Subject: Painting robot for high walls

Hello,

We repaint the outside walls of apartment blocks, and want our painters out of the hanging cradles. Please design a rope-hung, unmanned facade painting robot that we hang from the roof and run from the ground. We would take 20 a year.

Our walls are up to 80 m high. In one pass down, the robot should coat a strip at least 1.5 m wide, at 8 m/min or more, with at least 120 µm of wet acrylic. Paint comes from our airless pump at the foot of the wall, which stalls at 200 bar. Overspray must not reach parked cars. We stop work at a wind of 5 m/s; up to there the robot must stay on the wall.

Our roof beams hold ropes anywhere from 150 to 500 mm off the wall. We stock 8 mm wire rope with a breaking load of 40 kN. Sites give us one 400 V, 16 A three-phase socket, and the robot may draw 4.4 kW. It works outdoors from 0 to 40 °C, protected to IP23. No single failure may let it fall, and EN 1808 is our inspector's yardstick.

For the van it must stay within 3.2 m long, 0.8 m deep and 1.4 m high, and within 375 kg without its lines. Two people should be able to roll it over paving. One person with hand tools should be able to change a blocked spray gun at the foot of the wall.

We are aiming at a works cost of about €30,000 each, and there is no separate budget for tooling. I take it you have the usual machine builder's shop for cutting, machining, welding, moulding small runs, painting and wiring, with outside suppliers for castings, forgings, gears, heat treatment and plastics.

Regards,
Head of site equipment

# The design

**What hangs on the ropes**

An 80 m wall needs some spare rope, so I plan for 90 m of travel. At that height the supply cable and two full paint hoses weigh about 121 kg. The machine alone is budgeted at 285 kg, but a piece-by-piece estimate comes nearer 328 kg, about 3 kg of which stays at the roof and on the ground, so I size the ropes with 325 kg hanging. The lines hang near one end, and that rope carries about 2.65 kN. If one hoist ever held everything, it would carry 446 kg, or 4.4 kN.

**Six fixed guns, not one that travels**

A single gun on a carriage would have to cross 1.5 m some 28 times a minute to keep up with 8 m/min. That is 0.7 m/s with hard reversals, on a machine only lightly held to the wall. Fixed guns need no such axis.

With the tips 290 mm from the wall, each spray fan is 410 mm wide. At 290 mm pitch the fans lap by 120 mm. Five guns give 1,450 mm, which is too little; six give 1,740 mm. Half as many guns at twice the distance would push the cabinets and blowers behind them back by 290 mm and break the 0.8 m limit on depth. All fans are canted 8° so that neighbours miss each other.

**Climbing the rope, not winding it**

A drum of 170 mm would need about 169 turns for 90 m of rope. That is 1.35 m of drum in one layer, or several layers with changing speed. A traction hoist lets the rope pass through, so height costs no space.

On the roof, a hoist 479 mm tall would bring the machine to 1,469 mm, over the van's limit. I put one hoist on each end wall. Both are the same unit, one turned half round, so one set of parts and fixtures serves both ends. The price is unequal ropes, 293 and 401 mm from the wall, which your beams can reach.

**Gears, grip and brake**

Each hoist has a 1.1 kW, 1,420 rpm brake motor. A bought 20:1 worm set and a 4:1 spur pair give 80:1. The sheave then turns at 106°/s, and the rope runs at 9.4 m/min.

- **Torque:** the loaded end needs 2.65 kN × 0.085 m = 225 N m, against 440 N m rated. One hoist with everything needs 372 N m.
- **Brake:** 8 N m × 80 = 640 N m at the sheave.
- **Bearings:** the rope pulls up with 2.65 kN, and the gear teeth push 2.65 kN sideways and 0.96 kN up. Together that is about 4.5 kN on two 6205 bearings, each good for 7.8 kN at rest.
- **Grip:** at a friction of 0.1, the 26° groove acts like 0.1 / sin 13° = 0.44. Two sprung rollers, pressed on with about 960 N each, build up about 1 kN in the rope. The remaining 251° of wrap multiplies that by seven, to 7 kN.

The sheave is 42CrMo4 with a hardened groove. Gear and pinion are case-hardened 16MnCr5.

**When a rope lets go**

A lock on the working rope has nothing to grip once that rope breaks. So each end has a second rope with its own eye, running through an overspeed lock above the roof that trips at 22 m/min.

I assume an arrest of three times the load, 8 kN. The lock's S355 lug then takes 8 kN × 30 mm = 240 N m. Through its bolt holes that gives 267 MPa, plus 15 MPa of pull, against 355 MPa. At the top, a disc on the safety rope starts to press a limit switch 50 mm before the lock itself can touch.

**Keeping it on the wall**

Rails or suction feet would need a prepared wall. Instead, two ducted ventilators blow away from the wall and press four rollers onto it; each gives an estimated 20 N of thrust. The hanging lines must not undo that. The cable pulls 43 N m one way about the line between the ropes, and the hoses 35 N m the other way.

**Catching the mist**

The guns spray inside a hood that opens toward the wall, with brushes at its sides and foot. Slotted baffles, paint pads and fine filters stand before two 172 mm blowers, which therefore run in clean air. A tray catches the drips.

**Frame, skins and the cost aim**

The frame is welded mostly from 60 × 30 × 2.5 mm S235 tube between 6 mm end plates of S355. With 446 kg spread over 2 m, four rails share 1.1 kN m, about 45 MPa. Skins and hood are aluminium sheet; in steel of the same thickness they would add nearly 70 kg and take the machine past 375 kg.

At 20 machines a year without tooling money, sheet parts are laser-cut or turret-punched and folded. Hoist cases and gear housings are milled from 6061, since 40 castings a year would need patterns and the same bores machined afterwards. Shafts and bushes are turned. Motors, worm sets, rope locks, guns, blowers, castors and switchgear are bought.

**Paint, air and power lines**

The cable hangs from a lug on the front sill, and the hoses from a bracket on a cross-tube, so neither pulls on the floor. Feed paint passes a strainer into a stainless manifold under the gun bar. A dump valve flushes it down the return hose. An on-board compressor opens the guns. Power and control sit in separate cabinets above the guns, with a radio receiver for running the robot from the ground, and the motor cables leave each end through one grommet.

**Building and servicing it**

The frame is welded, drilled and coated first. Floor, castors and bench-built hoists follow, then end skins, ventilators and extraction. The gun bar goes in before the hood. Compressor, cabinets and harness enter from the front. The roof, rope locks and motors come next, and the front panels last.

To change a gun, one person stops the pump, relieves the paint pressure at the pump's own valve, takes off a panel's eight screws, uncouples the gun's paint and air lines, slackens one pinch screw and draws the gun out to the front. The tip guard is 38 mm across, so it comes out with the gun through the 40 mm collar.

**Check against the brief**

- **Height of wall:** met in travel, 90 m. Missed at the foot and at the top. At the foot the guns stand 600 mm above the ground, and the wall below them is painted by hand. At the top the guns stop about 0.7 m below the ropes' eyes, and the upper rollers, 0.33 m above the guns, must stay on the wall. So the beams must hold the eyes about 0.3 m above the wall's top edge, and the top 0.4 m is painted by hand from the roof. Can your beams do that, and may the lowest 600 mm and the top 400 mm stay hand work?
- **Strip and speed:** met, 1,740 mm against 1,500 and 9.4 m/min against 8.
- **Coat:** 2.35 L/min over 16.4 m²/min is 143 µm before overspray, so 84% must land on the wall to leave 120 µm. To be tested. If less lands, the hoists must slow toward 8 m/min, which lays 169 µm before losses.
- **Pump:** tips 120 bar, height 12 bar and hose loss up to 53 bar make 185 of 200 bar. The hose loss is an estimate to be tested.
- **Overspray:** missed in wind by this sum. The wall closes the hood but for a slit of about 40 mm along its top, 0.08 m². To draw air in there as fast as a 5 m/s wind needs about 0.4 m³/s, and two 35 W blowers behind filters give far less. Larger blowers and more filter area must draw that much through loaded filters, at a cost in room, weight and power; the drift is then to be tested.
- **Wind:** missed at the worst place. At 5 m/s, 15 Pa on 1.68 m² can pull 25 N off the wall. The six jets push back with about 7 N more, from 0.05 kg/s of paint at some 140 m/s. Together that is about 16 N on each pair of rollers. The lightest pair is held by an estimated 4 N. Stronger ventilators and a better-centred load must hold every pair with well over 16 N; both have to be worked out together, within the 4.4 kW.
- **Roof beams and rope:** met. All four ropes hang 209 to 401 mm from the wall, within your 150 to 500, and 40 kN is 15 times the working load.
- **Power:** the ratings add up to about 3.4 kW, and motor losses bring that close to 4.4 kW. The stronger ventilators and larger blowers come on top, and by ratings would pass the limit. But lifting all 446 kg at 9.4 m/min takes 0.7 kW, or about 1.4 kW with gear and motor losses, where the ratings count 2.2 kW for the hoists, or about 2.8 kW with motor losses. That leaves over 1 kW for the additions; the sum must be done again with them. The socket's 16 A is tight too: about 7 A of 230 V loads, if all on one phase, and 2 × 4.1 A for the inverters make over 15 A there, so the stronger ventilators and larger blowers must be spread over the phases. To be measured.
- **IP23 and 0 to 40 °C:** IP23 is missed at the floor and the ends, where a 12.5 mm ball passes the 82 mm intake, the 52 × 84 mm hatch, the 18 mm drains and a 13 mm slot under each end skin. These need mesh guards. Rain and temperature are to be tested.
- **No fall, EN 1808:** to be proved by drop test. The end plate beside the lock lug bears an estimated 215 MPa. S235 would leave 235 / 215 = 1.09, too little for a part that stops a fall, so the end plates are S355 as well: 355 / 215 = 1.65, at no extra weight. The lug is then the weak spot, at 355 / 282 = 1.26, so the drop test must also show that the arrest stays within the assumed 8 kN.
- **Size:** met as drawn, about 2,840 × 625 × 1,260 mm of 3,200 × 800 × 1,400, with aerial and swung castors. The stronger ventilators and larger blowers must keep within the 360 mm left in length and 175 mm in depth.
- **Mass:** about 328 kg by estimate as drawn, which leaves 47 kg for the stronger ventilators, larger blowers and added filters. To be weighed with them.
- **Rolling:** four 125 mm braked castors; to be tried on paving.
- **Gun change:** to be tried. The tip guard passes the collar with only 1 mm to spare all round, so dried paint must be kept off it.
- **Cost:** not costed. The common hoist, bought worm set and tool-free processes serve it, but a priced parts list must be held against your €30,000 before release.

Two habits are needed on site. The rollers run on the neighbouring strip, which must be dry. A castor pointing straight at the wall reaches about 2 mm past the rollers, so castors are turned along the wall and braked before the lift. A brake on the wheel alone would let them swing back, so theirs lock the swivel too.

The model that follows doesn't have the stronger ventilators with their balance, the larger extraction or the mesh guards yet. I hold back its release until all three are put right.

design.py (build123d, millimetres) builds the pieces and their assembly, and ends with product, the parts list, where each made piece names the folder of its shop programs. Its other words: bodies: what moves as one, the first standing still; joins: how the copies of a body hold; joints: a tree, each at 0 in the pose drawn; stops: copies that meet at the end of a range; couples: gears, screws, belts and cables; followers: pushed along until they touch; springs: their two ends; cables: drawn only; order: each copy with the way it comes from, and how far; show: about six seconds of the product at work; stands: false if it is held, hung or bolted down; mounted: what a wall, door or bench holds; yearly: how many are made in a year; spec: the ratings, loads, sizes and flows of such a product; drives: what moves each axis; tools: tool points with their payload. Part 1 of 5:

FILE: design.py
"""Rope-hung facade painting robot: two traction hoists, two thrust ventilators, six airless guns in a filtered hood."""
import math
from collections import namedtuple

from build123d import *


# Body: x points away from the wall, y runs along it, heights count from the underside of the floor
LENGTH, DEPTH, HEIGHT = 2000, 540, 840
HANG = 850  # floor of the robot above the ground
SKIN_T, FLOOR_T, THIN_T = 2, 3, 1.5
FRAME_X, FRAME_Y, FRAME_TOP = DEPTH / 2 - SKIN_T, LENGTH / 2 - SKIN_T, HEIGHT - SKIN_T
MID_Z = (FLOOR_T + FRAME_TOP) / 2
TUBE_W, TUBE_D, TUBE_WALL, TUBE_R = 60, 30, 2.5, 5
MULLION_W = 100
END_T, PAD, PAD_T = 6, 100, 10
INNER_X, INNER_Y = FRAME_X - TUBE_D, FRAME_Y - END_T
RAIL_X, POST_Y = FRAME_X - TUBE_D / 2, INNER_Y - TUBE_W / 2
SILL_Z, LINTEL_Z = FLOOR_T + TUBE_W, FRAME_TOP - TUBE_W
BEARER_Y, VENT_D = 290, 6
BAND_LOW, BAND_HIGH = 143, 732
DECK_SCREWS_Y, DECK_HOLE_D = (-800, -400, 0, 400, 800), 6.5
CLEAR = {3: 3.4, 4: 4.5, 5: 5.5, 6: 6.6, 8: 9, 10: 11, 12: 13}
PITCH = {3: 0.5, 4: 0.7, 5: 0.8, 6: 1, 8: 1.25, 10: 1.5, 12: 1.75, 14: 1.5}

# Front panels and end skins
PANEL_W, PANEL_H, PANEL_GAP = 949, 778, 34
PANEL_Y = (PANEL_GAP + PANEL_W) / 2
PANEL_EDGE = 13.5
PANEL_SCREW_Y, PANEL_SCREW_Z = PANEL_W / 2 - PANEL_EDGE, PANEL_H / 2 - PANEL_EDGE
LOUVRE_L, LOUVRE_W, LOUVRE_H = 62, 14, 5
LOUVRE_COLUMNS, LOUVRE_ROWS, LOUVRE_SHORT = 6, 9, 4
LOUVRE_PITCH, LOUVRE_RISE, LOUVRE_Z = 113, 26.4, 172
PORT_D, PORT_Y, PORT_Z = 174, 480, 165
RETURN = 32
END_LOUVRES_X, END_LOUVRE_ROWS = ((21, 134), (34, 121)), 5
END_SCREW_X = 228
END_SCREWS = [(side * END_SCREW_X, 165 + 106 * k) for side in (-1, 1) for k in range(6)]
BAND_SCREWS = [*[(END_SCREW_X, z) for z in (30, 124, 785)], (-RAIL_X, 20)]
GROMMET_AT, GROMMET_D, TIE_HOLE_AT, TIE_HOLE_D = (208, 439), 36, (137, 318), 6.5
STOP_AT, STOP_D = (-175, 535), 22.5
END_WINDOWS = [(-175, 415, 70, 570), (80, 219, 170, 132)]

# Floor openings, castors, eye bolts, wall rollers, roof fittings
INTAKE_AT, INTAKE_D = (128, 183), 82
HATCH_AT, HATCH = (36, -721), (52, 84)
DRAINS = [(90, -877, 18), (222, 696, 18), *((x, y, 8) for x in (130, 222) for y in (-163, 100))]
GLAND_AT, GLAND_D = (215, 601), 25
# Feed and return hose hang 39 to the wall's side of the line between the ropes, and so nearly balance the cable, which hangs 145 outside it
# Each passes the floor with its swaged end on, 25.4 over the corners, and screws onto a bulkhead elbow in the hanger
RISERS_AT, RISER_D = ((58, 827), (22, 879)), 32
Hose = namedtuple("Hose", "bore d bend thread flats nut ferrule end")  # two-wire hose, its least radius, and its swivel end with the 60 degree cone of ISO 8434-6
HOSES = FEED_HOSE, RETURN_HOSE = Hose(9.5, 19, 130, 16.66, 22, 19, 24.5, 58), Hose(6.4, 15, 100, 13.16, 19, 18, 20.1, 53)  # DN10 G3/8 and DN6 G1/4
G_PITCH, STUD_L, SWIVEL_DEPTH, CONE_L, ELBOW_LEG, ELBOW_ARM, ELBOW_RISE, ELBOW_NUT_H = 1.337, 12, 10, 4, 30, 27, 24, 6
HOSE_MESH_L, BAIL_L, BAIL_X, BAIL_STUD = 160, 90, 32, 19
HOSE_BEARER_Y, HANGER_X, HANGER_W, HANGER_T, HANGER_REACH, HANGER_TOP = 761, 54, 96, 8, 124, 285
SERVICE_LUG, SERVICE_Y, FRAME_EARTH, GLAND_STEM, MESH_L = (78, 50, 8), 608, (175, 598), 18, 70
CASTOR_X, CASTOR_Y, CASTOR_PLATE, CASTOR_HOLES = 218, 945, 92, 70
CASTOR_D, CASTOR_W, CASTOR_H, CASTOR_TRAIL, CASTOR_TURN = 125, 38, 150, 30, 125
RIVET_NUT_D, SKIN_NUT_D, SKIN_NUT_HEAD, SHIM_T = 11, 7, 9, 1.5
EYE_X, EYE_Y = 215, 968
ROLLER_X, ROLLERS_Z, ROLLER_D, ROLLER_L = -272, (70, 780), 74, 57
SLEEVE_D, SLEEVE_L, BRACKET_T, BRACKET_W, BRACKET_BOLTS = 16, 58, 10, 44, (50, 78)
WIND_AT, AERIAL_AT, STEM_D = (212, 140), (188, 880), 12

# Hood, filters and extraction
HOOD_GAP = 8  # to posts and lintel, for the frame's weld beads and tolerance
HOOD_Y, HOOD_DEPTH, HOOD_LIP, LONG_BEND_R = INNER_Y - TUBE_W - HOOD_GAP, FRAME_X - 1, 12, 3
HOOD_SCREWS_Y = (-850, -425, 0, 425, 850)
NOZZLE_HOLE, SONAR_D, SONAR_Z, SONAR_STEM, SONAR_TUBE = 46, 18, 335, 40, (26, 75)
SUCTION, SUCTION_Z = (170, 150), 212
FILTER, PAD_DEPTH, FINE_DEPTH, PLEAT_DEPTH, FILTER_RIM = (820, 200), 25, 48, 22, 10
HOLDER_LIP, BAFFLE_RETURN, BAFFLE_SLOT, BAFFLE_SLOTS, BAFFLE_PITCH = 24, 15, (160, 16), 30, 26
TRAY, TRAY_X = (1836, 244, 30), -125
BRUSH_L, BRUSH_W, BRUSH_REACH, BRUSH_SCREWS_Z, BRUSH_SCREWS_Y = 1860, 24, 38, (-300, 0, 300), (-800, -400, 0, 400, 800)
PLENUM_W, PLENUM_H, PLENUM_FRONT, GASKET_T, GASKET_GAP = 200, 290, 232, 8, 5.5
PLENUM_STUDS = [(x, y) for x in (63, 220) for y in (-77, 77)]
BLOWER_D, BLOWER_L, BLOWER_BORE, BLOWER_SCREWS, LEAD_HOLE_AT, LEAD_HOLE_D = 172, 51, 148, 162, 75, 10
COMPRESSOR_AT, COMPRESSOR_FEET, MOUNT_H = (133, -35), (96, 265), 20

# Spray gear
# The tips stand 290 from the wall, where their level fans are 410 wide and lap by 120; all are canted alike, so that they miss each other
# At 120 bar the six 0.28 tips give 2.35 L/min: 143 um wet on a lane of 1740 at 9.4 m/min
# The guns reach through the hood's back, so that the guards' nuts stand free on the spray side
GUNS, GUN_PITCH, GUN_X, GUN_Z, GUN_D, GUN_L, NEEDLE_LIFT, FAN_CANT = 6, 290, -1, 450, 40, 120, 3, 8
GUN_NIPPLE_X, GUN_NIPPLE_L = 13, 22
GUNS_Y = [GUN_PITCH * (k - (GUNS - 1) / 2) for k in range(GUNS)]
BAR_X, BAR_W, BAR_H, BAR_WALL, BAR_L = 70, 80, 40, 4, 1850
CLAMP_W, CLAMP_H, CLAMP_TOP, CLAMP_T, CLAMP_LEG, CLAMP_GAP, CLAMP_REACH, CLAMP_PITCH = 54, 28, 36, 24, (36, 9), 2, 28, 34
NOSE_D, NOSE_L = 22.2, 12  # the 7/8-14 thread of airless tip guards
BAR_TOP = GUN_Z - CLAMP_H
LUG_L, BAR_BOLT_Y, BAR_BOLT_PITCH = 110, 902, 44
MANIFOLD = (40, 232, 40)
MANIFOLD_Z = BAR_TOP - BAR_H - MANIFOLD[2] / 2
PORT_STUD, PORT_FLATS, INLINE_L = 12, 22, 44  # flat-faced ports to ISO 9974-1, M14 x 1.5, each with a bonded seal
BONDED_BORE, BONDED_WEB, BONDED_D, BONDED_T, BONDED_LIP = 14.7, 17.3, 22, 1.5, 0.2
GALLERY_X, GALLERY_D, PORT_THREAD, PORT_DEPTH, PORT_DRILL, OUTLETS_Y, MANIFOLD_BOLTS = -2, 12, 14, 13.5, 17.5, (-90, -60, -30, 30, 60, 90), (12, 150)
VALVES_Y, VALVE_PITCH, VALVE_BOLTS = -GUN_PITCH, 22, 154

# Cabinets
CABINET_W, CABINET_H, CABINET_D, CABINET_LIP, EARTH_AT, LUG_T = 560, 250, 180, 24, (-200, -95), 1
CABINET_Y, CABINET_Z, CABINET_BOLTS = 490, 627, (500, 180)
LID_SCREWS = [(x, y * (CABINET_H / 2 + 13)) for x in (-240, 0, 240) for y in (-1, 1)]
ENTRY, ENTRY_X, ENTRY_DEPTH, ENTRY_PITCH, ENTRY_SCREWS = (196, 56), (90, -90), 130, 26, (220, 50)
LID_GASKET_T, LID_GAP, MAT, MAT_T, MAT_FLANGE = 3, 2, 94, 8, 3
COOLER, COOLER_T, COOLER_SCREWS, COOLER_Z, GRILLE_SLOT, GRILLE_SLOTS, GRILLE_PITCH = 120, 38, 105, 100, (90, 10), 7, 13
DIN_L, DIN_Y, DIN_SCREW = (520, 300), 20, 12
BOARD, BOARD_AT, BOARD_LIFT, BOARD_T, BOARD_R = (160, 100), (170, 10), 8, 1.6, 2
BOARD_HOLES = [(x, y) for x in (-75, 0, 75) for y in (-45, 45)]
POLE_PITCH, TERMINAL_INSET = 5.08, 6
# screw terminals of the board: middle along its edge, upper (1) or lower edge, poles
TERMINALS = {"supply": (-62, 1, 2), "stop": (-14, 1, 2), "valves": (-48.5, -1, 8), "dump and fans": (-16.5, -1, 4), "sensors": (26.5, -1, 8), "bus": (58.5, -1, 4)}

# Hoist: x across the case from its middle, y up from its underside, z outward from the end plate
# One hoist serves both ends, turned half round, so the ropes stand 293 and 401 from the wall; the roof beams are rigged to these two reaches
# The hoists stand over the centre of mass, so that the ventilators' thrust keeps all four rollers on the wall
HOIST_X, HOIST_Z = 38, 461
CASE_W, CASE_H, CASE_R, BACK_T, CASE_Z, LEDGE_W, LEDGE_H = 280, 316, 10, 8, 67, 12, 6
ROOM_W, ROOM_WALL, ROOM_CORNER, ROOM_R, CEILING_Z = 250, 10, 44, 11, 59
HOIST_BOLTS, BOLT_SLEEVE_L = [(x, y) for x in (117, -117) for y in (22, CASE_H - 22)], 70
BACK_SCREWS = [(x, y) for x in (-134, 134) for y in (76, 288)]
DOWELS = [(-132, CASE_H / 2), (132, CASE_H / 2 + 20)]
SINK_D, DOWEL_D, DOWEL_SLIP_D, DOWEL_DEPTH, PILOT_D, PILOT_L = 13.44, 8, 8.1, 13, 19.5, 5
CASE_SLOTS = [(35, 40, 11), (78, 24, 11)]  # drains: middle, width, depth
ROPE_D, ROPE_Z, TAIL_X, TAIL_Z = 8, 25, -101, 37.5
MODULE, PINION_TEETH, GEAR_TEETH, GEAR_W, BACKLASH = 2.5, 17, 68, 22, 0.15
WORM_STARTS, WORM_D, WHEEL_TEETH, WHEEL_W, WORM_BACKLASH = 2, 26, 40, 24, 0.4
WORM_LEAD, WHEEL_D = math.pi * MODULE * WORM_STARTS, MODULE * WHEEL_TEETH
WORM_OFFSET, WORM_Z = (WORM_D + WHEEL_D) / 2, 147
WHEEL_AT = (31, 62)
SHEAVE_AT = (WHEEL_AT[0], WHEEL_AT[1] + MODULE * (PINION_TEETH + GEAR_TEETH) / 2)
WORM_X = WHEEL_AT[0] - WORM_OFFSET
WRAP_D, SHEAVE_D, GROOVE_ROOT_D, GROOVE_ANGLE, GROOVE_EDGE_R = 170, 172, 156, 26, 1.2
SHEAVE_Z, SHEAVE_W, HUB_D, HUB_L, GEAR_CIRCLE = 11, 24, 76, 46, 110
ROPE_X = SHEAVE_AT[0] - WRAP_D / 2
JOURNAL, SHOULDER_D, SPIGOT_D, PRESS, PLAY = 25, 32, 20, 0.04, 0.05
PINION_Z, REAR_BEARING_Z, FRONT_BEARING_Z, WHEEL_HUB_D, WHEEL_L = 36, 64, 176, 44, 35
KEY, KEY_SEAT = (8, 7, 28), 4  # DIN 6885
HOUSING_X, HOUSING_H, HOUSING_Z, HOUSING_R, COVER_T = (-67, 93), 132, 191, 3, 10
CAVITY_D, CAVITY_Z, SEAL_D, SEAL_W, SEAL_Z = 112, 129, 47, 7, 84
HOUSING_SCREWS = [(x, y) for x in (-50, 68) for y in (26, 76)]
COVER_SCREWS = [(x, y) for x in (-56, -20, 82) for y in (11, HOUSING_H - 11)]
PLUG_AT, RIB_PITCH, RIB_GAP, RIB_H = (60, 95), 10, 5, 2.5
OIL_WAYS = [(45, WORM_Z, 25), (11, WORM_Z + 20, 92)]  # level and drain plug: height, place outward, depth of the drilling
WORM_FOOT, WORM_THREAD, WORM_COLLAR, WORM_SEAT, WORM_TOP = 9, (40, 84), 96, 110, 148
# The hanging load pulls the worm down, with 3.5 kN at peak: it hangs on its ball bearing by a support ring and a circlip, whose groove bears 10.7 kN
SUPPORT_RING = (30.1, 42, 2.5)  # DIN 988 S 30 x 42
CIRCLIP_T, CIRCLIP_W, CIRCLIP_LUG, CIRCLIP_GAP, CIRCLIP_HOLE, CIRCLIP_GROOVE = 1.5, 3.5, (4, 5), 4.2, 2, (28.6, 1.6)  # DIN 471 30 x 1.5
FLANGE, FLANGE_T, FLANGE_R, FLANGE_SCREWS, NECK_D, NECK_H = 144, 14, 12, (56, 46), 100, 3
ADAPTER_T, ADAPTER_BOLTS = 8, 120
ADAPTER_SPIGOT = (130, 4.5)
MOTOR_D, MOTOR_L, COWL_D, COWL_L = 132, 178, 144, 147
# The motor's axis stands 80 from the case, so that a finned frame 80 with a body of 156 goes on the same adapter
MOTOR_SHAFT, MOTOR_SHAFT_L, MOTOR_KEY, MOTOR_SPIGOT, MOTOR_CIRCLE = 19, 40, 6, (80, 3), 100  # IEC 60072 frame 80, face FT100 (B14)
# Traction: two springs of 530 N press two rollers onto the rope with 960 N each; at a friction of 0.1 the groove then holds 7 kN with a slack tail
LEVER_L, LEVER_H, LEVER_T, NOSE_X, NOSE_H, PRESSER_X, LEVER_WINDOW = 34, 20, 33.7, 24, 9, 34, (35, 11.1, 3)
HEEL_X = 2  # the lever's underside rises from here: with the rope out its roller lands on the sheave's rim, and its cheek stays clear of the gear
PEG_D, PEG_L, PEG_DEPTH, PIN_D, PIVOT_D, ROLLER_SHIM = 8, 20, 8, 10, 12, (10.1, 16, 1)
PRESSER_Y = SHEAVE_AT[1] + math.sqrt((WRAP_D / 2 + ROPE_D / 2 + 15) ** 2 - PRESSER_X**2)
SPRING_D, SPRING_WIRE, SPRING_COILS, SPRING_FREE = 16, 3.2, 7, 47
SPRING_L = CASE_H - PRESSER_Y - LEVER_H / 2
SPRING_CAP, SPRING_CAP_SCREWS = (76, 24, 6), 58
RING_R, RING_T, RING_W, RING_END, RING_ANGLE = 90.5, 2, 24, 60, 238
GUIDE_T, GUIDE_R, GUIDE_WAY, GUIDE_HOLES, FUNNEL_Y, FUNNEL_L, FUNNEL_ANGLE = 34.5, 89, 10, ((-66, 78), (-110, 14)), 68, 26, 15
LEAVE_ANGLE, RAMP_R, TAIL_R, TONGUE_R, TONGUE_T, TONGUE_END = 110, 55, 55, 79, 4, 44
GUIDE_CAP_T, SHOE_W, SHOE_RUN, SHOE_NOSE_R, SHOE_HOLLOW_R, ROPE_PLAY = 5, 9.6, (14, 63), 87, 10, 0.5
TAIL_TUBE_D, TAIL_TUBE_WALL, TAIL_TUBE_L, TAIL_TUBE_HOLE = 15, 1.5, 157.5, 15.25
BUSH_D, BUSH_BORE, BUSH_HEAD, BUSH_MOUTH_R = 16, 10, (24, 6), 5
FAIRLEAD_W, FAIRLEAD_Z = 28, 120

# Fall arrest: at each end a safety rope hangs from an eye of its own, through a rope lock above the roof and a tube inside the end plate
SAFETY_X, SAFETY_Y = (-100, 45), FRAME_Y - ROPE_Z
SAFETY_INSET = INNER_Y - SAFETY_Y
LOCK_Z, LOCK_H, LOCK_X, LOCK_T, LOCK_FOOT, LOCK_BOLTS, LOCK_THREAD = HEIGHT + 5, 165, (-76, 12), 30, (80, 44), 52, 24
LOCK_LAP, LOCK_LUG_R, LOCK_LUG_GAP, TRIP_SWITCH, TRIP_Y = 45, 6, 3, (14, 36, 22), 120
OUTLET_BLOCK, ROPE_TUBE_GAP, ROPE_TUBE_PASS, ROOF_GROMMET_D, BUSH_HOLE_D = (25, 32, 35), 2, 18, 20, 30
SWITCH_X, SWITCH, SWITCH_FLANGE, SWITCH_SCREWS, OVERTRAVEL, PLUNGER_STROKE = -30, (22, 78, 26), 4, 34, 50, 56
STRIKER_D, STRIKER_T, STRIKER_HUB, STRIKER_L = 110, 5, 36, 25
# A weight of 10 kg at its foot keeps each safety rope taut; like the beams it is the site's rigging, and is not drawn
SWAGE_D, SWAGE_L, STRIKER_Z, DROP = 18, 100, 2600, 90000

# Ventilator: z along its axis, x toward its handle
FANS_X, FAN_Y, FAN_Z = (-20, 80), 1205, 180
DRUM_D, DRUM_L, RIM_WIRE = 314, 324, 8
FOOT_W, FOOT_T, FOOT_PITCH, FOOT_BOLTS, FOOT_ANGLE, FOOT_LAP = 35, 3, 200, 240, 20, 28
ARM_ANGLES, ARM_SCREWS_Z, GUARD_SCREW_Z = (45, 135, 225, 315), (0, 32), 138
HANDLE_SCREWS_Z, HANDLE_CABLE_Z, HANDLE_R = (-70, 105), 65, 4
IMPELLER_Z, IMPELLER_L, FAN_SHAFT, FAN_FLAT, FAN_JOURNAL = -83, 46, 14, 6, 17

LEAD_IN, WASHER_T = 0.5, 1.6
WELD_NUTS, WELD_NUT_HOLE = {8: (14, 6.5, 0.9), 12: (19, 10, 1.4)}, {8: 10.5, 12: 14.8}  # DIN 929: flats, height, collar's height; the hole that centres the collar
CORD, CORD_CHAMFER, CORD_SUNK = 2, 2.7, 0.75  # an O-ring in a three-cornered groove, squeezed by a fifth
SEAT = 0.012  # the middle of m5, under the inner rings that turn
SLIP = 0.014  # the middle of g6, under the inner rings that stand still
GRIP = 0.024  # the middle of N7, in seats that hold an outer ring alone; rings that are shut in between shoulders sit in H7
BEARINGS = {6205: (25, 52, 15), 6006: (30, 55, 13), 6200: (10, 30, 9), "HK1512": (15, 21, 12)}
ON, UNDER = (Align.CENTER, Align.CENTER, Align.MIN), (Align.CENTER, Align.CENTER, Align.MAX)
CUT = Mode.SUBTRACT
X, Y, Z = Vector(1, 0, 0), Vector(0, 1, 0), Vector(0, 0, 1)


def polar(radius, angle, centre=(0, 0)):
    return (centre[0] + radius * math.cos(math.radians(angle)), centre[1] + radius * math.sin(math.radians(angle)))


def grid(length, width):
    return [(x * length / 2, y * width / 2) for x in (-1, 1) for y in (-1, 1)]


def facing(point, way):
    """A place at a point, with its z along a direction."""
    return Location(Plane(origin=point, z_dir=way))


def outline(corners):
    """A face through corners (x, y) or (x, y, radius)."""
    runs = []
    for k, corner in enumerate(corners):
        before, here, after = (Vector(c[:2]) for c in (corners[k - 1], corner, corners[(k + 1) % len(corners)]))
        if len(corner) == 2:
            runs.append([here])
            continue
        back, on = (before - here).normalized(), (after - here).normalized()
        half = math.radians(back.get_angle(on)) / 2
        leg, sag = corner[2] / math.tan(half), corner[2] / math.sin(half) - corner[2]
        runs.append([here + back * leg, here + (back + on).normalized() * sag, here + on * leg])
    edges = [Edge.make_three_point_arc(*run) for run in runs if len(run) == 3]
    edges += [Edge.make_line(a[-1], b[0]) for a, b in zip(runs, runs[1:] + runs[:1]) if (a[-1] - b[0]).length > 1e-6]
    face = Face(Wire(edges))
    return face if face.normal_at().Z > 0 else -face


def folded(path, t, r=None):
    """The section of a sheet that lies to the left of a path, bent to an inside radius r, or one thickness."""
    r = r or t
    points = [Vector(p) for p in path]
    ways = [(b - a).normalized() for a, b in zip(points, points[1:])]
    right, left = [], []
    for point, into, out in zip(points, ways[:1] + ways, ways + ways[-1:]):
        across = point + Z.cross(into + out) * (t / (1 + into.dot(out)))
        turn = into.cross(out).Z
        radii = ((), ()) if abs(turn) < 1e-9 else ((r + t,), (r,)) if turn > 0 else ((r,), (r + t,))
        right.append((point.X, point.Y, *radii[0]))
        left.append((across.X, across.Y, *radii[1]))
    return outline(right + left[::-1])


def chamfered(profile):
    """The points of a profile with corners (radius, z) or (radius, z, chamfer)."""
    points = []
    for k, corner in enumerate(profile):
        here = Vector(corner[:2])
        near = (profile[k - 1], profile[(k + 1) % len(profile)])
        points += [here + (Vector(c[:2]) - here).normalized() * corner[2] for c in near] if len(corner) == 3 else [here]
    return [(p.X, p.Y) for p in points]


def turned(profile):
    """A body of revolution about z."""
    with BuildPart() as body:
        with BuildSketch(Plane.XZ):
            add(outline(chamfered(profile)))
        revolve(axis=Axis.Z)
    return body.part


def lead_in(d, width=LEAD_IN):
    """The chamfer at the mouth of a bore that runs down from z = 0."""
    return turned([(0, -width), (d / 2, -width), (d / 2 + width, 0), (0, 0)])


def spigot(d, length):
    return turned([(0, -length), (d / 2, -length, LEAD_IN), (d / 2, 0), (0, 0)])


def ring_profile(bore, outside, length, edge=0.5):
    return [(bore / 2, 0, edge), (outside / 2, 0, edge), (outside / 2, length, edge), (bore / 2, length, edge)]


def pan(length, width, height, t, r, end_lip=0, side_lip=0):
    """A folded pan that stands on z = 0, with corners closed for welding and lips turned outward."""
    with BuildPart() as part:
        for across, along, plane, lap, lip in ((length, width, Plane.XZ, t + 0.2, end_lip), (width, length, Plane.YZ, 0.2, side_lip)):
            half = [(across / 2, 0), (across / 2, height - t), (across / 2 + lip, height - t)] if lip else [(across / 2, 0), (across / 2, height)]
            with BuildSketch(plane):
                add(folded([(-a, b) for a, b in half[::-1]] + half, t, r))
            extrude(amount=along / 2 - r - t - 1, both=True)
            with BuildSketch(plane):
                with Locations(*[(side * (across - t) / 2, r + 2 * t) for side in (-1, 1)]):
                    Rectangle(t, height - (2 if lip else 1) * (r + 2 * t), align=(Align.CENTER, Align.MIN))
            extrude(amount=along / 2 - lap, both=True)
    return part.part


def louvre(raised):
    """What a louvre adds to a sheet's face, or takes from under it."""
    with BuildPart() as hood:
        with BuildSketch(Plane.XZ.offset(LOUVRE_W / 2)):
            Trapezoid(LOUVRE_L, LOUVRE_H, 45, align=(Align.CENTER, Align.MIN))
        extrude(amount=-LOUVRE_W)
        with BuildSketch(Plane.YZ):
            add(outline([(-LOUVRE_W / 2, 0), (LOUVRE_W / 2, 0), (-LOUVRE_W / 2, LOUVRE_H)]))
        extrude(amount=LOUVRE_L, both=True, mode=Mode.INTERSECT)
    return Pos(0, 0, raised) * hood.part


def gear_face(teeth, backlash, addendum=MODULE):
    """Involute teeth of 20 degrees, the first on +x."""
    pitch = MODULE * teeth / 2
    base, tip, root = pitch * math.cos(math.radians(20)), pitch + addendum, pitch - 1.25 * MODULE
    involute = lambda r: math.tan(a := math.acos(min(base / r, 1))) - a
    half = lambda r: math.degrees(math.pi / (2 * teeth) - backlash / (2 * pitch) + involute(pitch) - involute(r))
    start = max(base, root)
    radii = (start, (start + tip) / 2, tip)
    edges = []
    for k in range(teeth):
        mid, step = 360 * k / teeth, 360 / teeth
        rise, fall = ([polar(r, mid + side * half(r)) for r in radii] for side in (-1, 1))
        gap = [polar(root, mid + a) for a in (half(root), step / 2, step - half(root))]
        edges += [Edge.make_three_point_arc(*arc) for arc in (rise, (rise[-1], polar(tip, mid), fall[-1]), fall[::-1], gap)]
        if base > root:
            edges += [Edge.make_line(fall[0], gap[0]), Edge.make_line(gap[-1], polar(base, mid + step - half(base)))]
    return Face(Wire(edges))


# ---------------------------------------------------------------- frame


def frame_tube(length, width, holes):
    """Tube along y, 30 deep in x. holes: (point on its skin, inward direction, diameter), through one wall."""
    with BuildPart() as tube:
        with BuildSketch(Plane.XZ):
            RectangleRounded(TUBE_D, width, TUBE_R)
            RectangleRounded(TUBE_D - 2 * TUBE_WALL, width - 2 * TUBE_WALL, TUBE_R - TUBE_WALL, mode=CUT)
        extrude(amount=length / 2, both=True)
        for point, way, d in holes:
            with Locations(facing(point, -way)):
                if d == SKIN_NUT_D:
                    CounterSinkHole(d / 2, SKIN_NUT_HEAD / 2, TUBE_WALL + 1, counter_sink_angle=90)
                else:
                    Hole(d / 2, TUBE_WALL + 1)
    return tube.part


PANEL_SCREWS_Y = [side * PANEL_Y + k * PANEL_SCREW_Y for side in (-1, 1) for k in (-1, 0, 1)]
SCREW_LINE = (FRAME_TOP - FLOOR_T - TUBE_W) / 2 - PANEL_SCREW_Z
POST_LINE = POST_Y - PANEL_Y - PANEL_SCREW_Y
RAIL_L, POST_L = 2 * INNER_Y, LINTEL_Z - SILL_Z
DECK_HOLES = [((0, y, -TUBE_W / 2), Z, SKIN_NUT_D) for y in DECK_SCREWS_Y]
CASTOR_NUT_HOLES = [((0, side * CASTOR_Y + k * CASTOR_HOLES / 2, -TUBE_W / 2), Z, RIVET_NUT_D) for side in (-1, 1) for k in (-1, 1)]
HOOD_HOLES = [((0, y, TUBE_W / 2), -Z, SKIN_NUT_D) for y in HOOD_SCREWS_Y]
face_holes = lambda ys, z, d=SKIN_NUT_D: [((TUBE_D / 2, y, z), -X, d) for y in ys]
TUBES = {
    "front sill": (RAIL_L, TUBE_W, DECK_HOLES + CASTOR_NUT_HOLES + face_holes(PANEL_SCREWS_Y, SCREW_LINE)),
    "rear sill": (RAIL_L, TUBE_W, DECK_HOLES + CASTOR_NUT_HOLES + HOOD_HOLES + face_holes(BRUSH_SCREWS_Y, SCREW_LINE)),
    "front lintel": (RAIL_L, TUBE_W, DECK_HOLES + face_holes(PANEL_SCREWS_Y, SCREW_LINE)),
    "rear lintel": (RAIL_L, TUBE_W, DECK_HOLES),
    "front post": (POST_L, TUBE_W, face_holes([0], POST_LINE)),
    "rear post": (POST_L, TUBE_W, face_holes(BRUSH_SCREWS_Z, POST_LINE)),
    "mullion": (POST_L, MULLION_W, [hole for side in (-1, 1) for hole in face_holes([0], side * (PANEL_Y - PANEL_SCREW_Y))]),
    "bearer": (2 * INNER_X, TUBE_W, face_holes([0], 0, VENT_D)),
    "cabinet rail": (RAIL_L, TUBE_D, face_holes([side * CABINET_Y + k * CABINET_BOLTS[0] / 2 for side in (-1, 1) for k in (-1, 1)], 0)
                     + [((-TUBE_D / 2, y, 0), X, SKIN_NUT_D) for y in HOOD_SCREWS_Y]),
}


def make_front_sill():
    return frame_tube(*TUBES["front sill"])


def make_rear_sill():
    return frame_tube(*TUBES["rear sill"])


def make_front_lintel():
    return frame_tube(*TUBES["front lintel"])


def make_rear_lintel():
    return frame_tube(*TUBES["rear lintel"])


def make_front_post():
    return frame_tube(*TUBES["front post"])


def make_rear_post():
    return frame_tube(*TUBES["rear post"])


def make_mullion():
    return frame_tube(*TUBES["mullion"])


def make_bearer():
    return frame_tube(*TUBES["bearer"])


def make_cabinet_rail():
    return frame_tube(*TUBES["cabinet rail"])


BRACKET_HOLES = [(ROLLER_X + x, z) for x in BRACKET_BOLTS for z in ROLLERS_Z]
HOIST_NUT_HOLES = [(HOIST_X + x, HOIST_Z + z) for x, z in HOIST_BOLTS]
LOCK_HOLES = [(k * LOCK_BOLTS / 2, LOCK_FOOT[1] / 2) for k in (-1, 1)]


def make_end_plate():
    """One plate serves both ends, so it has the hole for the hoist's pilot either way round."""
    with BuildPart() as plate:
        with BuildSketch():
            with Locations((0, MID_Z)):
                RectangleRounded(2 * (FRAME_X - SKIN_T), FRAME_TOP - FLOOR_T, 2)
            for x, z, width, height in END_WINDOWS:
                with Locations((x, z)):
                    RectangleRounded(width, height, 20, mode=CUT)
        extrude(amount=END_T)
        with Locations(*HOIST_NUT_HOLES):
            Hole(WELD_NUT_HOLE[12] / 2)
        for side in (-1, 1):
            with Locations((HOIST_X + side * SHEAVE_AT[0], HOIST_Z + SHEAVE_AT[1])):
                Hole(SPIGOT_D / 2)
        with Locations(*[(fan + x, FAN_Z + z) for fan in FANS_X for x, z in grid(FOOT_PITCH, FOOT_BOLTS)]):
            Hole(CLEAR[8] / 2)
        with Locations(GROMMET_AT):
            Hole(GROMMET_D / 2 + 7)
        with Locations(*END_SCREWS, *BAND_SCREWS):
            Hole(5 / 2)
        with Locations(*BRACKET_HOLES):
            Hole(6 / 2)
    return plate.part


PAD_X, PAD_Y = INNER_X - PAD / 2, INNER_Y - PAD / 2
CASTOR_PAD_HOLES = [(CASTOR_X - CASTOR_HOLES / 2 - PAD_X, CASTOR_Y + k * CASTOR_HOLES / 2 - PAD_Y) for k in (-1, 1)]
EYE_PAD_HOLE = (EYE_X - PAD_X, EYE_Y - PAD_Y)


def make_corner_pad():
    with BuildPart() as pad:
        with BuildSketch():
            RectangleRounded(PAD, PAD, 4)
        extrude(amount=PAD_T / 2, both=True)
        with Locations(*CASTOR_PAD_HOLES):
            Hole(8 / 2)
        with Locations(EYE_PAD_HOLE):
            Hole(10 / 2)
    return pad.part


LUG_HOLES = [(k * BAR_BOLT_PITCH / 2, BAR_BOLT_Y - INNER_Y + LUG_L / 2) for k in (-1, 1)]


def make_bar_lug():
    with BuildPart() as lug:
        with BuildSketch():
            RectangleRounded(BAR_W, LUG_L, 4)
            with Locations((-BAR_W / 2, LUG_L / 2 - SAFETY_INSET)):  # notch for the far rope tube
                SlotCenterToCenter(BAR_W + 2 * (SAFETY_X[1] - BAR_X), ROPE_TUBE_PASS, mode=CUT)
        extrude(amount=PAD_T)
        with Locations(*LUG_HOLES):
            Hole(8 / 2)
    return lug.part


SERVICE_X, SERVICE_TOP = INNER_X - SERVICE_LUG[0] / 2, FLOOR_T + SERVICE_LUG[2]


def make_service_lug():
    """Takes the weight of the hanging cable off the floor, into the front sill."""
    with BuildPart() as lug:
        with BuildSketch():
            with Locations((SERVICE_X, SERVICE_Y)):
                RectangleRounded(*SERVICE_LUG[:2], 4)
        extrude(amount=SERVICE_LUG[2])
        for place, d in ((GLAND_AT, GLAND_D + 0.5), (FRAME_EARTH, 6)):
            with Locations(place):
                Hole(d / 2)
    return lug.part


def make_fairlead_lug():
    """Stands on the end plate behind the ventilator; its bush keeps the swaying tail off skin, louvres and drum."""
    half = FAIRLEAD_W / 2
    with BuildPart() as lug:
        with BuildSketch():
            add(outline([(-half, -TAIL_Z), (half, -TAIL_Z), (half, half, half), (-half, half, half)]))
        extrude(amount=PAD_T)
        Hole(BUSH_D / 2)
    return lug.part


def make_lock_lug():
    """Lapped onto the end plate's outer face; it stands above the roof, and takes the rope lock on its inner face."""
    with BuildPart() as lug:
        with BuildSketch():
            with Locations((0, LOCK_FOOT[1])):
                RectangleRounded(LOCK_FOOT[0], LOCK_Z + LOCK_FOOT[1] - FRAME_TOP + LOCK_LAP, LOCK_LUG_R, align=(Align.CENTER, Align.MAX))
        extrude(amount=PAD_T)
        with Locations(*LOCK_HOLES):
            Hole(CLEAR[12] / 2)
    return lug.part


def make_outlet_block():
    """Stands on the end plate's inner face, above the floor: the rope tube is bonded into it from above, and a rope bush pressed in from below."""
    with BuildPart() as block:
        with Locations((0, -SAFETY_INSET)):
            Box(*OUTLET_BLOCK, align=(Align.CENTER, Align.MIN, Align.MIN))
        with Locations(facing((0, 0, 0), -Z)):
            CounterBoreHole(TAIL_TUBE_HOLE / 2, BUSH_D / 2, OUTLET_SEAT)
        with Locations((0, 0, OUTLET_BLOCK[2])):
            add(lead_in(TAIL_TUBE_HOLE), mode=CUT)
    return block.part


def make_hose_hanger():
    """Stands on a bearer, and carries the elbows of both paint hoses, and the hoses' weight by their support grips."""
    back = HOSE_BEARER_Y + TUBE_D / 2
    with BuildPart() as hanger:
        with BuildSketch(Plane.YZ.offset(HANGER_X)):
            add(folded([(back + HANGER_REACH, HANGER_TOP), (back, HANGER_TOP), (back, FLOOR_T + 10)], HANGER_T, 1.5 * HANGER_T))
        extrude(amount=HANGER_W / 2, both=True)
        for (x, y), hose in zip(RISERS_AT, HOSES):
            with Locations((x, y, HANGER_TOP)):
                Hole(math.ceil(hose.thread) / 2)
            with Locations((x + BAIL_X, y, HANGER_TOP)):
                Hole(CLEAR[8] / 2)
    return hanger.part


# ---------------------------------------------------------------- skins

DECK_SCREWS = [(side * RAIL_X, y) for side in (-1, 1) for y in DECK_SCREWS_Y]
CASTORS = [(a * CASTOR_X, b * CASTOR_Y) for a in (-1, 1) for b in (-1, 1)]
CASTOR_BOLTS = [(x + a, y + b) for x, y in CASTORS for a, b in grid(CASTOR_HOLES, CASTOR_HOLES)]
NUT_BOLTS = [p for p in CASTOR_BOLTS if abs(p[0]) > INNER_X]
PAD_BOLTS = [p for p in CASTOR_BOLTS if abs(p[0]) < INNER_X]
STUDS = [(x, side * PORT_Y + y) for side in (-1, 1) for x, y in PLENUM_STUDS]
MOUNTS = [(COMPRESSOR_AT[0] + x, COMPRESSOR_AT[1] + y) for x, y in grid(*COMPRESSOR_FEET)]
SAFETY_ROPES = [(x, side * SAFETY_Y) for x, side in zip(SAFETY_X, (-1, 1))]


def make_floor():
    with BuildPart() as floor:
        with BuildSketch():
            RectangleRounded(2 * FRAME_X, 2 * FRAME_Y, 2)
            with Locations(HATCH_AT):
                RectangleRounded(*HATCH, 2, mode=CUT)
        extrude(amount=FLOOR_T)
        for places, d in ((DECK_SCREWS, DECK_HOLE_D), (STUDS + MOUNTS, 7), (PAD_BOLTS, CLEAR[8]), (NUT_BOLTS, 17), ([INTAKE_AT], INTAKE_D),
                          ([GLAND_AT], GLAND_D + 0.5), (RISERS_AT, RISER_D), (SAFETY_ROPES, BUSH_HOLE_D), *(([(x, y)], d) for x, y, d in DRAINS)):
            with Locations(*places):
                Hole(d / 2)
    return floor.part


def make_roof():
    with BuildPart() as roof:
        with BuildSketch():
            RectangleRounded(DEPTH, 2 * FRAME_Y, 2)
            with Locations(*zip(SAFETY_X, (-FRAME_Y, FRAME_Y))):  # room for the lock lugs
                RectangleRounded(LOCK_FOOT[0] + 2 * LOCK_LUG_GAP, 2 * LOCK_LUG_GAP, 1, mode=CUT)
        extrude(amount=SKIN_T)
        for places, d in ((DECK_SCREWS, DECK_HOLE_D), (grid(2 * EYE_X, 2 * EYE_Y), CLEAR[10]), ([WIND_AT, AERIAL_AT], STEM_D + 0.5), (SAFETY_ROPES, ROOF_GROMMET_D)):
            with Locations(*places):
                Hole(d / 2)
    return roof.part


PANEL_LOUVRES = [((column - (LOUVRE_COLUMNS - 1) / 2) * LOUVRE_PITCH, LOUVRE_Z - MID_Z + row * LOUVRE_RISE)
                 for column in range(LOUVRE_COLUMNS) for row in range(LOUVRE_ROWS - LOUVRE_SHORT if column in (2, 3) else 0, LOUVRE_ROWS)]
edge_screws = lambda way: [(k * PANEL_SCREW_Y, way * PANEL_SCREW_Z) for k in (-1, 0, 1)]
PANEL_SCREWS = [(-PANEL_SCREW_Y, 0), (PANEL_SCREW_Y, 0), *edge_screws(-1), *edge_screws(1)]
port_at = lambda side: (side * (PORT_Y - PANEL_Y), PORT_Z - MID_Z)


def front_panel(side):
    hood, hollow = louvre(SKIN_T), louvre(0)
    with BuildPart() as panel:
        Box(PANEL_W, PANEL_H, SKIN_T, align=ON)
        with Locations(port_at(side)):
            Hole(PORT_D / 2)
        with Locations(*PANEL_SCREWS):
            Hole(DECK_HOLE_D / 2)
        with Locations(*PANEL_LOUVRES):
            add(hood)
            add(hollow, mode=CUT)
    return panel.part


def make_left_panel():
    return front_panel(-1)


def make_right_panel():
    return front_panel(1)


def stiffener(low, high, way):
    """A strip that doubles a panel's long edge under its screws."""
    with BuildPart() as strip:
        with BuildSketch():
            with Locations((0, (low + high) / 2)):
                RectangleRounded(PANEL_W, high - low, 1)
            with Locations(port_at(1)):
                Circle(PORT_D / 2, mode=CUT)
        extrude(amount=THIN_T / 2, both=True)
        with Locations(*edge_screws(way)):
            Hole(DECK_HOLE_D / 2)
    return strip.part


def make_upper_stiffener():
    return stiffener(BAND_HIGH - MID_Z, PANEL_H / 2, 1)


def make_lower_stiffener():
    return stiffener(-PANEL_H / 2, BAND_LOW - MID_Z, -1)


def make_mullion_cover():
    with BuildPart() as cover:
        with BuildSketch():
            RectangleRounded(PANEL_GAP - 4, BAND_HIGH - BAND_LOW, 1)
        extrude(amount=SKIN_T)
    return cover.part


def skin_notches(end):
    """Room for the hoist and the ventilator's feet: (x0, x1, z0, z1)."""
    feet = [FANS_X[end] + k * FOOT_PITCH / 2 for k in (-1, 1)]
    return [(HOIST_X - CASE_W / 2 - 1, HOIST_X + CASE_W / 2 + 1, HOIST_Z - 1, BAND_HIGH),
            *((x - FOOT_W / 2 - 1, x + FOOT_W / 2 + 1, BAND_LOW, FAN_Z + 148) for x in feet)]


def end_louvres(end):
    return [(x, LOUVRE_Z + row * LOUVRE_RISE) for x in END_LOUVRES_X[end] for row in range(END_LOUVRE_ROWS)]


def skin_holes(end):
    return [(END_SCREWS, CLEAR[5]), ([GROMMET_AT], GROMMET_D), ([STOP_AT], STOP_D) if end else ([TIE_HOLE_AT], TIE_HOLE_D)]


def end_skin(end):
    """Seen from outside, so that the far skin's x runs the other way."""
    way, hood, hollow = 1 - 2 * end, louvre(SKIN_T), louvre(0)
    with BuildPart() as skin:
        with BuildSketch(Plane.XZ.offset(-BAND_HIGH)):
            add(folded([(DEPTH / 2, SKIN_T - RETURN), (DEPTH / 2, SKIN_T), (-DEPTH / 2, SKIN_T), (-DEPTH / 2, SKIN_T - RETURN)], SKIN_T))
        extrude(amount=BAND_HIGH - BAND_LOW)
        for x0, x1, z0, z1 in skin_notches(end):
            with Locations((way * (x0 + x1) / 2, (z0 + z1) / 2)):
                Box(x1 - x0, z1 - z0, 4 * SKIN_T, mode=CUT)
        for places, d in skin_holes(end):
            with Locations(*[(way * x, z) for x, z in places]):
                Hole(d / 2)
        with Locations(*[(way * x, z) for x, z in end_louvres(end)]):
            add(hood)
            add(hollow, mode=CUT)
    return skin.part


def make_left_end_skin():
    return end_skin(0)


def make_right_end_skin():
    return end_skin(1)


# ---------------------------------------------------------------- hood and extraction

HOOD_H = LINTEL_Z - SILL_Z - HOOD_GAP
CABINET_RAILS_Z = [CABINET_Z + k * CABINET_BOLTS[1] / 2 for k in (-1, 1)]


def make_hood():
    """Its back lies on z = 0, and it opens toward +z, the wall. The lip keeps drips in."""
    with BuildPart() as hood:
        with BuildSketch(Plane.YZ):
            add(folded([(HOOD_LIP, HOOD_DEPTH), (0, HOOD_DEPTH), (0, 0), (HOOD_H, 0), (HOOD_H, HOOD_DEPTH)], THIN_T, LONG_BEND_R))
        extrude(amount=HOOD_Y - THIN_T, both=True)
        with BuildSketch():
            with Locations(*[(side * PORT_Y, SUCTION_Z - SILL_Z) for side in (-1, 1)]):
                RectangleRounded(*SUCTION, 10)
            for z, d in ((GUN_Z, NOZZLE_HOLE), (SONAR_Z, SONAR_D + 0.5)):
                with Locations(*[(y, z - SILL_Z) for y in GUNS_Y]):
                    Circle(d / 2)
            with Locations(*[(y, z - SILL_Z) for y in HOOD_SCREWS_Y for z in CABINET_RAILS_Z]):
                Circle(7 / 2)
        extrude(amount=THIN_T, mode=CUT)
        with Locations(*[facing((y, 0, RAIL_X), Y) for y in HOOD_SCREWS_Y]):
            Hole(7 / 2, 2 * THIN_T)
    return hood.part


def cheek(height, depth, r):
    """Closes the end of a folded channel."""
    with BuildPart() as plate:
        with BuildSketch():
            add(outline([(0, 0, r + THIN_T), (height, 0, r + THIN_T), (height, depth), (0, depth)]))
        extrude(amount=THIN_T)
    return plate.part


def make_hood_cheek():
    return cheek(HOOD_H, HOOD_DEPTH, LONG_BEND_R)


HOLDER = (*[side + 2 * THIN_T + 0.4 for side in FILTER], FINE_DEPTH + PAD_DEPTH + THIN_T)
BAFFLE_SCREWS = grid(HOLDER[0] + HOLDER_LIP + 2, 120)


def make_filter_holder():
    with BuildPart() as holder:
        add(pan(*HOLDER, THIN_T, THIN_T, HOLDER_LIP))
        with BuildSketch():
            RectangleRounded(*SUCTION, 10)
        extrude(amount=THIN_T, mode=CUT)
        with Locations(*BAFFLE_SCREWS):
            Hole(CLINCH_D / 2)
    return holder.part


def make_filter_baffle():
    """The holder's slotted lid: it takes the coarse drops and sheds them into the tray."""
    half = HOLDER[1] / 2 + THIN_T + 2
    with BuildPart() as baffle:
        with BuildSketch(Plane.YZ):
            add(folded([(half, -BAFFLE_RETURN), (half, THIN_T), (-half, THIN_T), (-half, -BAFFLE_RETURN)], THIN_T))
        extrude(amount=HOLDER[0] / 2 + HOLDER_LIP, both=True)
        with BuildSketch():
            with GridLocations(BAFFLE_PITCH, 0, BAFFLE_SLOTS, 1):
                SlotOverall(*BAFFLE_SLOT, rotation=90)
        extrude(amount=THIN_T, mode=CUT)
        with Locations(*BAFFLE_SCREWS):
            Hole(DECK_HOLE_D / 2)
    return baffle.part


def make_arrestor_pad():
    with BuildPart() as pad:
        Box(*FILTER, PAD_DEPTH, align=ON)
    return pad.part


def make_fine_filter():
    """Its frame is deeper than its pleats, and the room behind them leads to the suction window."""
    clear = [side - 2 * FILTER_RIM for side in FILTER]
    with BuildPart() as cassette:
        Box(*FILTER, FINE_DEPTH, align=ON)
        chamfer(cassette.edges().group_by(Axis.Z)[0], THIN_T)
        Box(*clear, FINE_DEPTH - PLEAT_DEPTH, align=ON, mode=CUT)
        with Locations((0, 0, FINE_DEPTH)):
            with GridLocations(20, 0, 39, 1):
                Box(8, clear[1], PLEAT_DEPTH, mode=CUT)  # pleats
    return cassette.part


def make_drip_tray():
    """It lies under tips and baffles, between the hood's back and the heads of the sill screws."""
    return pan(*TRAY, THIN_T, LONG_BEND_R)

def brush(length, screws):
    with BuildPart() as strip:
        Box(length, BRUSH_W, 2, align=ON)
        with Locations((0, BRUSH_W / 2 - 3)):
            Box(length, 6, 10, align=ON)
            Box(length, 3, BRUSH_REACH, align=ON)  # bristles
        with BuildSketch():
            with Locations(*[(x, 0) for x in screws]):
                SlotOverall(12, CLEAR[5])
        extrude(amount=2, mode=CUT)
    return strip.part


def make_side_brush():
    return brush(POST_L, BRUSH_SCREWS_Z)


def make_sill_brush():
    return brush(BRUSH_L, BRUSH_SCREWS_Y)


PLENUM_DEPTH, BLOWER_Y = PLENUM_FRONT - GASKET_GAP, PORT_Z - FLOOR_T - PLENUM_H / 2


def make_plenum():
    """Its front lies on z = 0, and it opens toward +z, the filter."""
    with BuildPart() as plenum:
        with BuildSketch(Plane.YZ):
            add(folded([(-PLENUM_H / 2, PLENUM_DEPTH), (-PLENUM_H / 2, 0), (PLENUM_H / 2, 0), (PLENUM_H / 2, PLENUM_DEPTH)], THIN_T))
        extrude(amount=PLENUM_W / 2 - THIN_T, both=True)
        with Locations((0, BLOWER_Y)):
            Hole(BLOWER_BORE / 2)
            with GridLocations(BLOWER_SCREWS, 0, 2, 1):
                Hole(CLEAR[4] / 2)
        with Locations(*[facing((y, -PLENUM_H / 2, PLENUM_FRONT - x), Y) for x, y in PLENUM_STUDS]):
            Hole(6 / 2, 2 * THIN_T)
        with Locations(facing((0, PLENUM_H / 2, LEAD_HOLE_AT), Y)):
            Hole(LEAD_HOLE_D / 2, 2 * THIN_T)  # blower cable
    return plenum.part


def make_plenum_cheek():
    return cheek(PLENUM_H, PLENUM_DEPTH, THIN_T)


RING_L = FRAME_X - PLENUM_FRONT - 1


def make_port_ring():
    with BuildPart() as ring:
        Cylinder(PORT_D / 2 + THIN_T, RING_L, align=ON)
        Hole(PORT_D / 2)
    return ring.part


def make_plenum_gasket():
    with BuildPart() as gasket:
        with BuildSketch():
            RectangleRounded(PLENUM_W + 12, PLENUM_H + 6, 3, align=(Align.CENTER, Align.MIN))
            with Locations((0, SUCTION_Z - FLOOR_T)):
                RectangleRounded(*SUCTION, 10, mode=CUT)
        extrude(amount=GASKET_T)
    return gasket.part


def vanes(hub_d, tip_d, depth, count, t, pitch=30):
    """Flat blades round a hub; turning forward about z, a positive pitch blows toward -z."""
    with BuildPart() as wheel:
        with PolarLocations(hub_d / 4, count):
            Box(tip_d / 2, 2 * depth, t, rotation=(pitch, 0, 0), align=(Align.MIN, Align.CENTER, Align.CENTER))
        Cylinder(tip_d / 2, depth - 2, mode=Mode.INTERSECT)
        Cylinder(hub_d / 2, depth)
    return wheel.part


def wire_guard(outside, rings, spokes, wire=1.8):
    with BuildSketch() as guard:
        for k in range(rings):
            radius = outside / 2 * (1 - k / (rings + 1.5))
            Circle(radius)
            Circle(radius - wire, mode=CUT)
        with PolarLocations(0, spokes, 45):
            Rectangle(outside / 2 - wire / 2, 3, align=(Align.MIN, Align.CENTER))
        Circle(outside / 12)
    return guard.sketch


def make_blower_frame():
    with BuildPart() as frame:
        Cylinder(BLOWER_D / 2, BLOWER_L, align=ON)
        Hole(BLOWER_BORE / 2 + 2)
        Cylinder(30, 10, align=ON)
        with PolarLocations(0, 3, 90):
            Box(BLOWER_BORE / 2 + 4, 6, 5, align=(Align.MIN, Align.CENTER, Align.MIN))
        Cylinder(4, BLOWER_L - 4, align=ON)
        with Locations((0, 0, BLOWER_L - 4.8)):
            Cylinder(7, 2, align=ON)
        with GridLocations(BLOWER_SCREWS, 0, 2, 1):
            Hole(4 / 2, 14)
    return frame.part


def make_blower_rotor():
    rotor = vanes(62, BLOWER_BORE, 35.8, 5, 2)
    with BuildPart() as wheel:
        with Locations((0, 0, 28.1)):
            add(rotor)
        Hole(4.04)
    return wheel.part


def make_port_guard():
    guard = wire_guard(BLOWER_SCREWS - 10, 8, 4)
    with BuildPart() as part:
        with BuildSketch(Plane.XY.offset(20)):
            add(guard, rotation=45)
        extrude(amount=2)
        with PolarLocations(BLOWER_SCREWS / 2, 2):
            Cylinder(4.5, 2, align=ON)
            with Locations((-6.5, 0)):
                Box(3, 4, 22, align=ON)
                Box(8, 4, 2, align=ON)
            Hole(CLEAR[4] / 2, 3)
    return part.part


def make_compressor():
    with BuildPart() as unit:
        with BuildSketch():
            RectangleRounded(COMPRESSOR_FEET[0] + 26, COMPRESSOR_FEET[1] + 26, 10)
        extrude(amount=12)
        with Locations((0, 0, 66)):
            Cylinder(56, 250, rotation=(90, 0, 0))  # motor and crank cases
            with GridLocations(0, 170, 1, 2):
                Cylinder(32, 112, align=ON)
                for k in range(4):
                    with Locations((0, 0, 70 + 11 * k)):
                        Box(84, 76, 4)  # cooling fins
        with Locations((0, 0, 205)):
            Cylinder(30, 240, rotation=(90, 0, 0))  # receiver
            with Locations((0, 0, 0)):
                Cylinder(6, 50, align=ON)
        with GridLocations(*COMPRESSOR_FEET, 2, 2):
            Hole(6 / 2, 12)
    return unit.part


def make_rubber_mount():
    with BuildPart() as mount:
        Cylinder(10, MOUNT_H, align=ON)
        with Locations((0, 0, -14)):
            Cylinder(3, MOUNT_H + 24, align=ON)
    return mount.part


# ---------------------------------------------------------------- spray gear

CLAMP_X, CLAMP_HOLES = BAR_X + BAR_W / 2 + CLAMP_LEG[1], [(k * CLAMP_PITCH / 2, -CLAMP_H - BAR_H / 2) for k in (-1, 1)]
CLAMP_NUT_HOLES = [(BAR_W / 2, y + x, 0) for y in GUNS_Y for x, _ in CLAMP_HOLES]
MANIFOLD_SCREWS = [(BAR_X + MANIFOLD_BOLTS[0], k * MANIFOLD_BOLTS[1] / 2) for k in (-1, 1)]
VALVE_SCREWS = [(BAR_X, VALVES_Y + k * VALVE_BOLTS / 2) for k in (-1, 1)]
BAR_SCREWS = [(BAR_X + x, y) for x, y in grid(BAR_BOLT_PITCH, 2 * BAR_BOLT_Y)]
# Each screw clamps one wall; the other is opened for the socket. Places, hole in the upper wall, hole in the lower one:
BAR_WALLS = [(VALVE_SCREWS, CLEAR[6], 16), (MANIFOLD_SCREWS, 16, CLEAR[6]), (BAR_SCREWS, 22, 10)]
BAR_HOLES = [((x - BAR_X, y, side * BAR_H / 2), -side * Z, d) for places, *sizes in BAR_WALLS for x, y in places for side, d in zip((1, -1), sizes)]


def make_gun_bar():
    with BuildPart() as bar:
        with BuildSketch(Plane.XZ):
            RectangleRounded(BAR_W, BAR_H, TUBE_R)
            RectangleRounded(BAR_W - 2 * BAR_WALL, BAR_H - 2 * BAR_WALL, TUBE_R - BAR_WALL, mode=CUT)
        extrude(amount=BAR_L / 2, both=True)
        for mouth, inward, d in BAR_HOLES:
            with Locations(facing(mouth, inward)):
                Hole(d / 2, BAR_WALL)
        with Locations(*[facing(mouth, X) for mouth in CLAMP_NUT_HOLES]):
            CounterSinkHole(SKIN_NUT_D / 2, SKIN_NUT_HEAD / 2, BAR_WALL + 1, counter_sink_angle=90)
    return bar.part


def make_gun_clamp():
    """A slit collar that stands on the bar, with a leg down the bar's front. The gun's axis is z; all its screws lie level, clear of the cabinets above."""
    drop, leg = CLAMP_LEG
    with BuildPart() as clamp:
        with Locations((0, CLAMP_TOP)):
            Box(CLAMP_W, CLAMP_TOP + CLAMP_H, CLAMP_T, align=(Align.CENTER, Align.MAX, Align.MAX))
            Box(CLAMP_W, CLAMP_TOP + CLAMP_H + drop, leg, align=(Align.CENTER, Align.MAX, Align.MAX))
            Box(CLAMP_GAP, CLAMP_TOP, CLAMP_T, align=(Align.CENTER, Align.MAX, Align.MAX), mode=CUT)
        Hole(GUN_D / 2)
        with Locations(*CLAMP_HOLES):
            Hole(CLEAR[5] / 2)
        with Locations(facing((CLAMP_W / 2, CLAMP_REACH, -CLAMP_T / 2), X)):
            CounterBoreHole(6 / 2, CLEAR[6] / 2, CLAMP_W / 2)
    return clamp.part
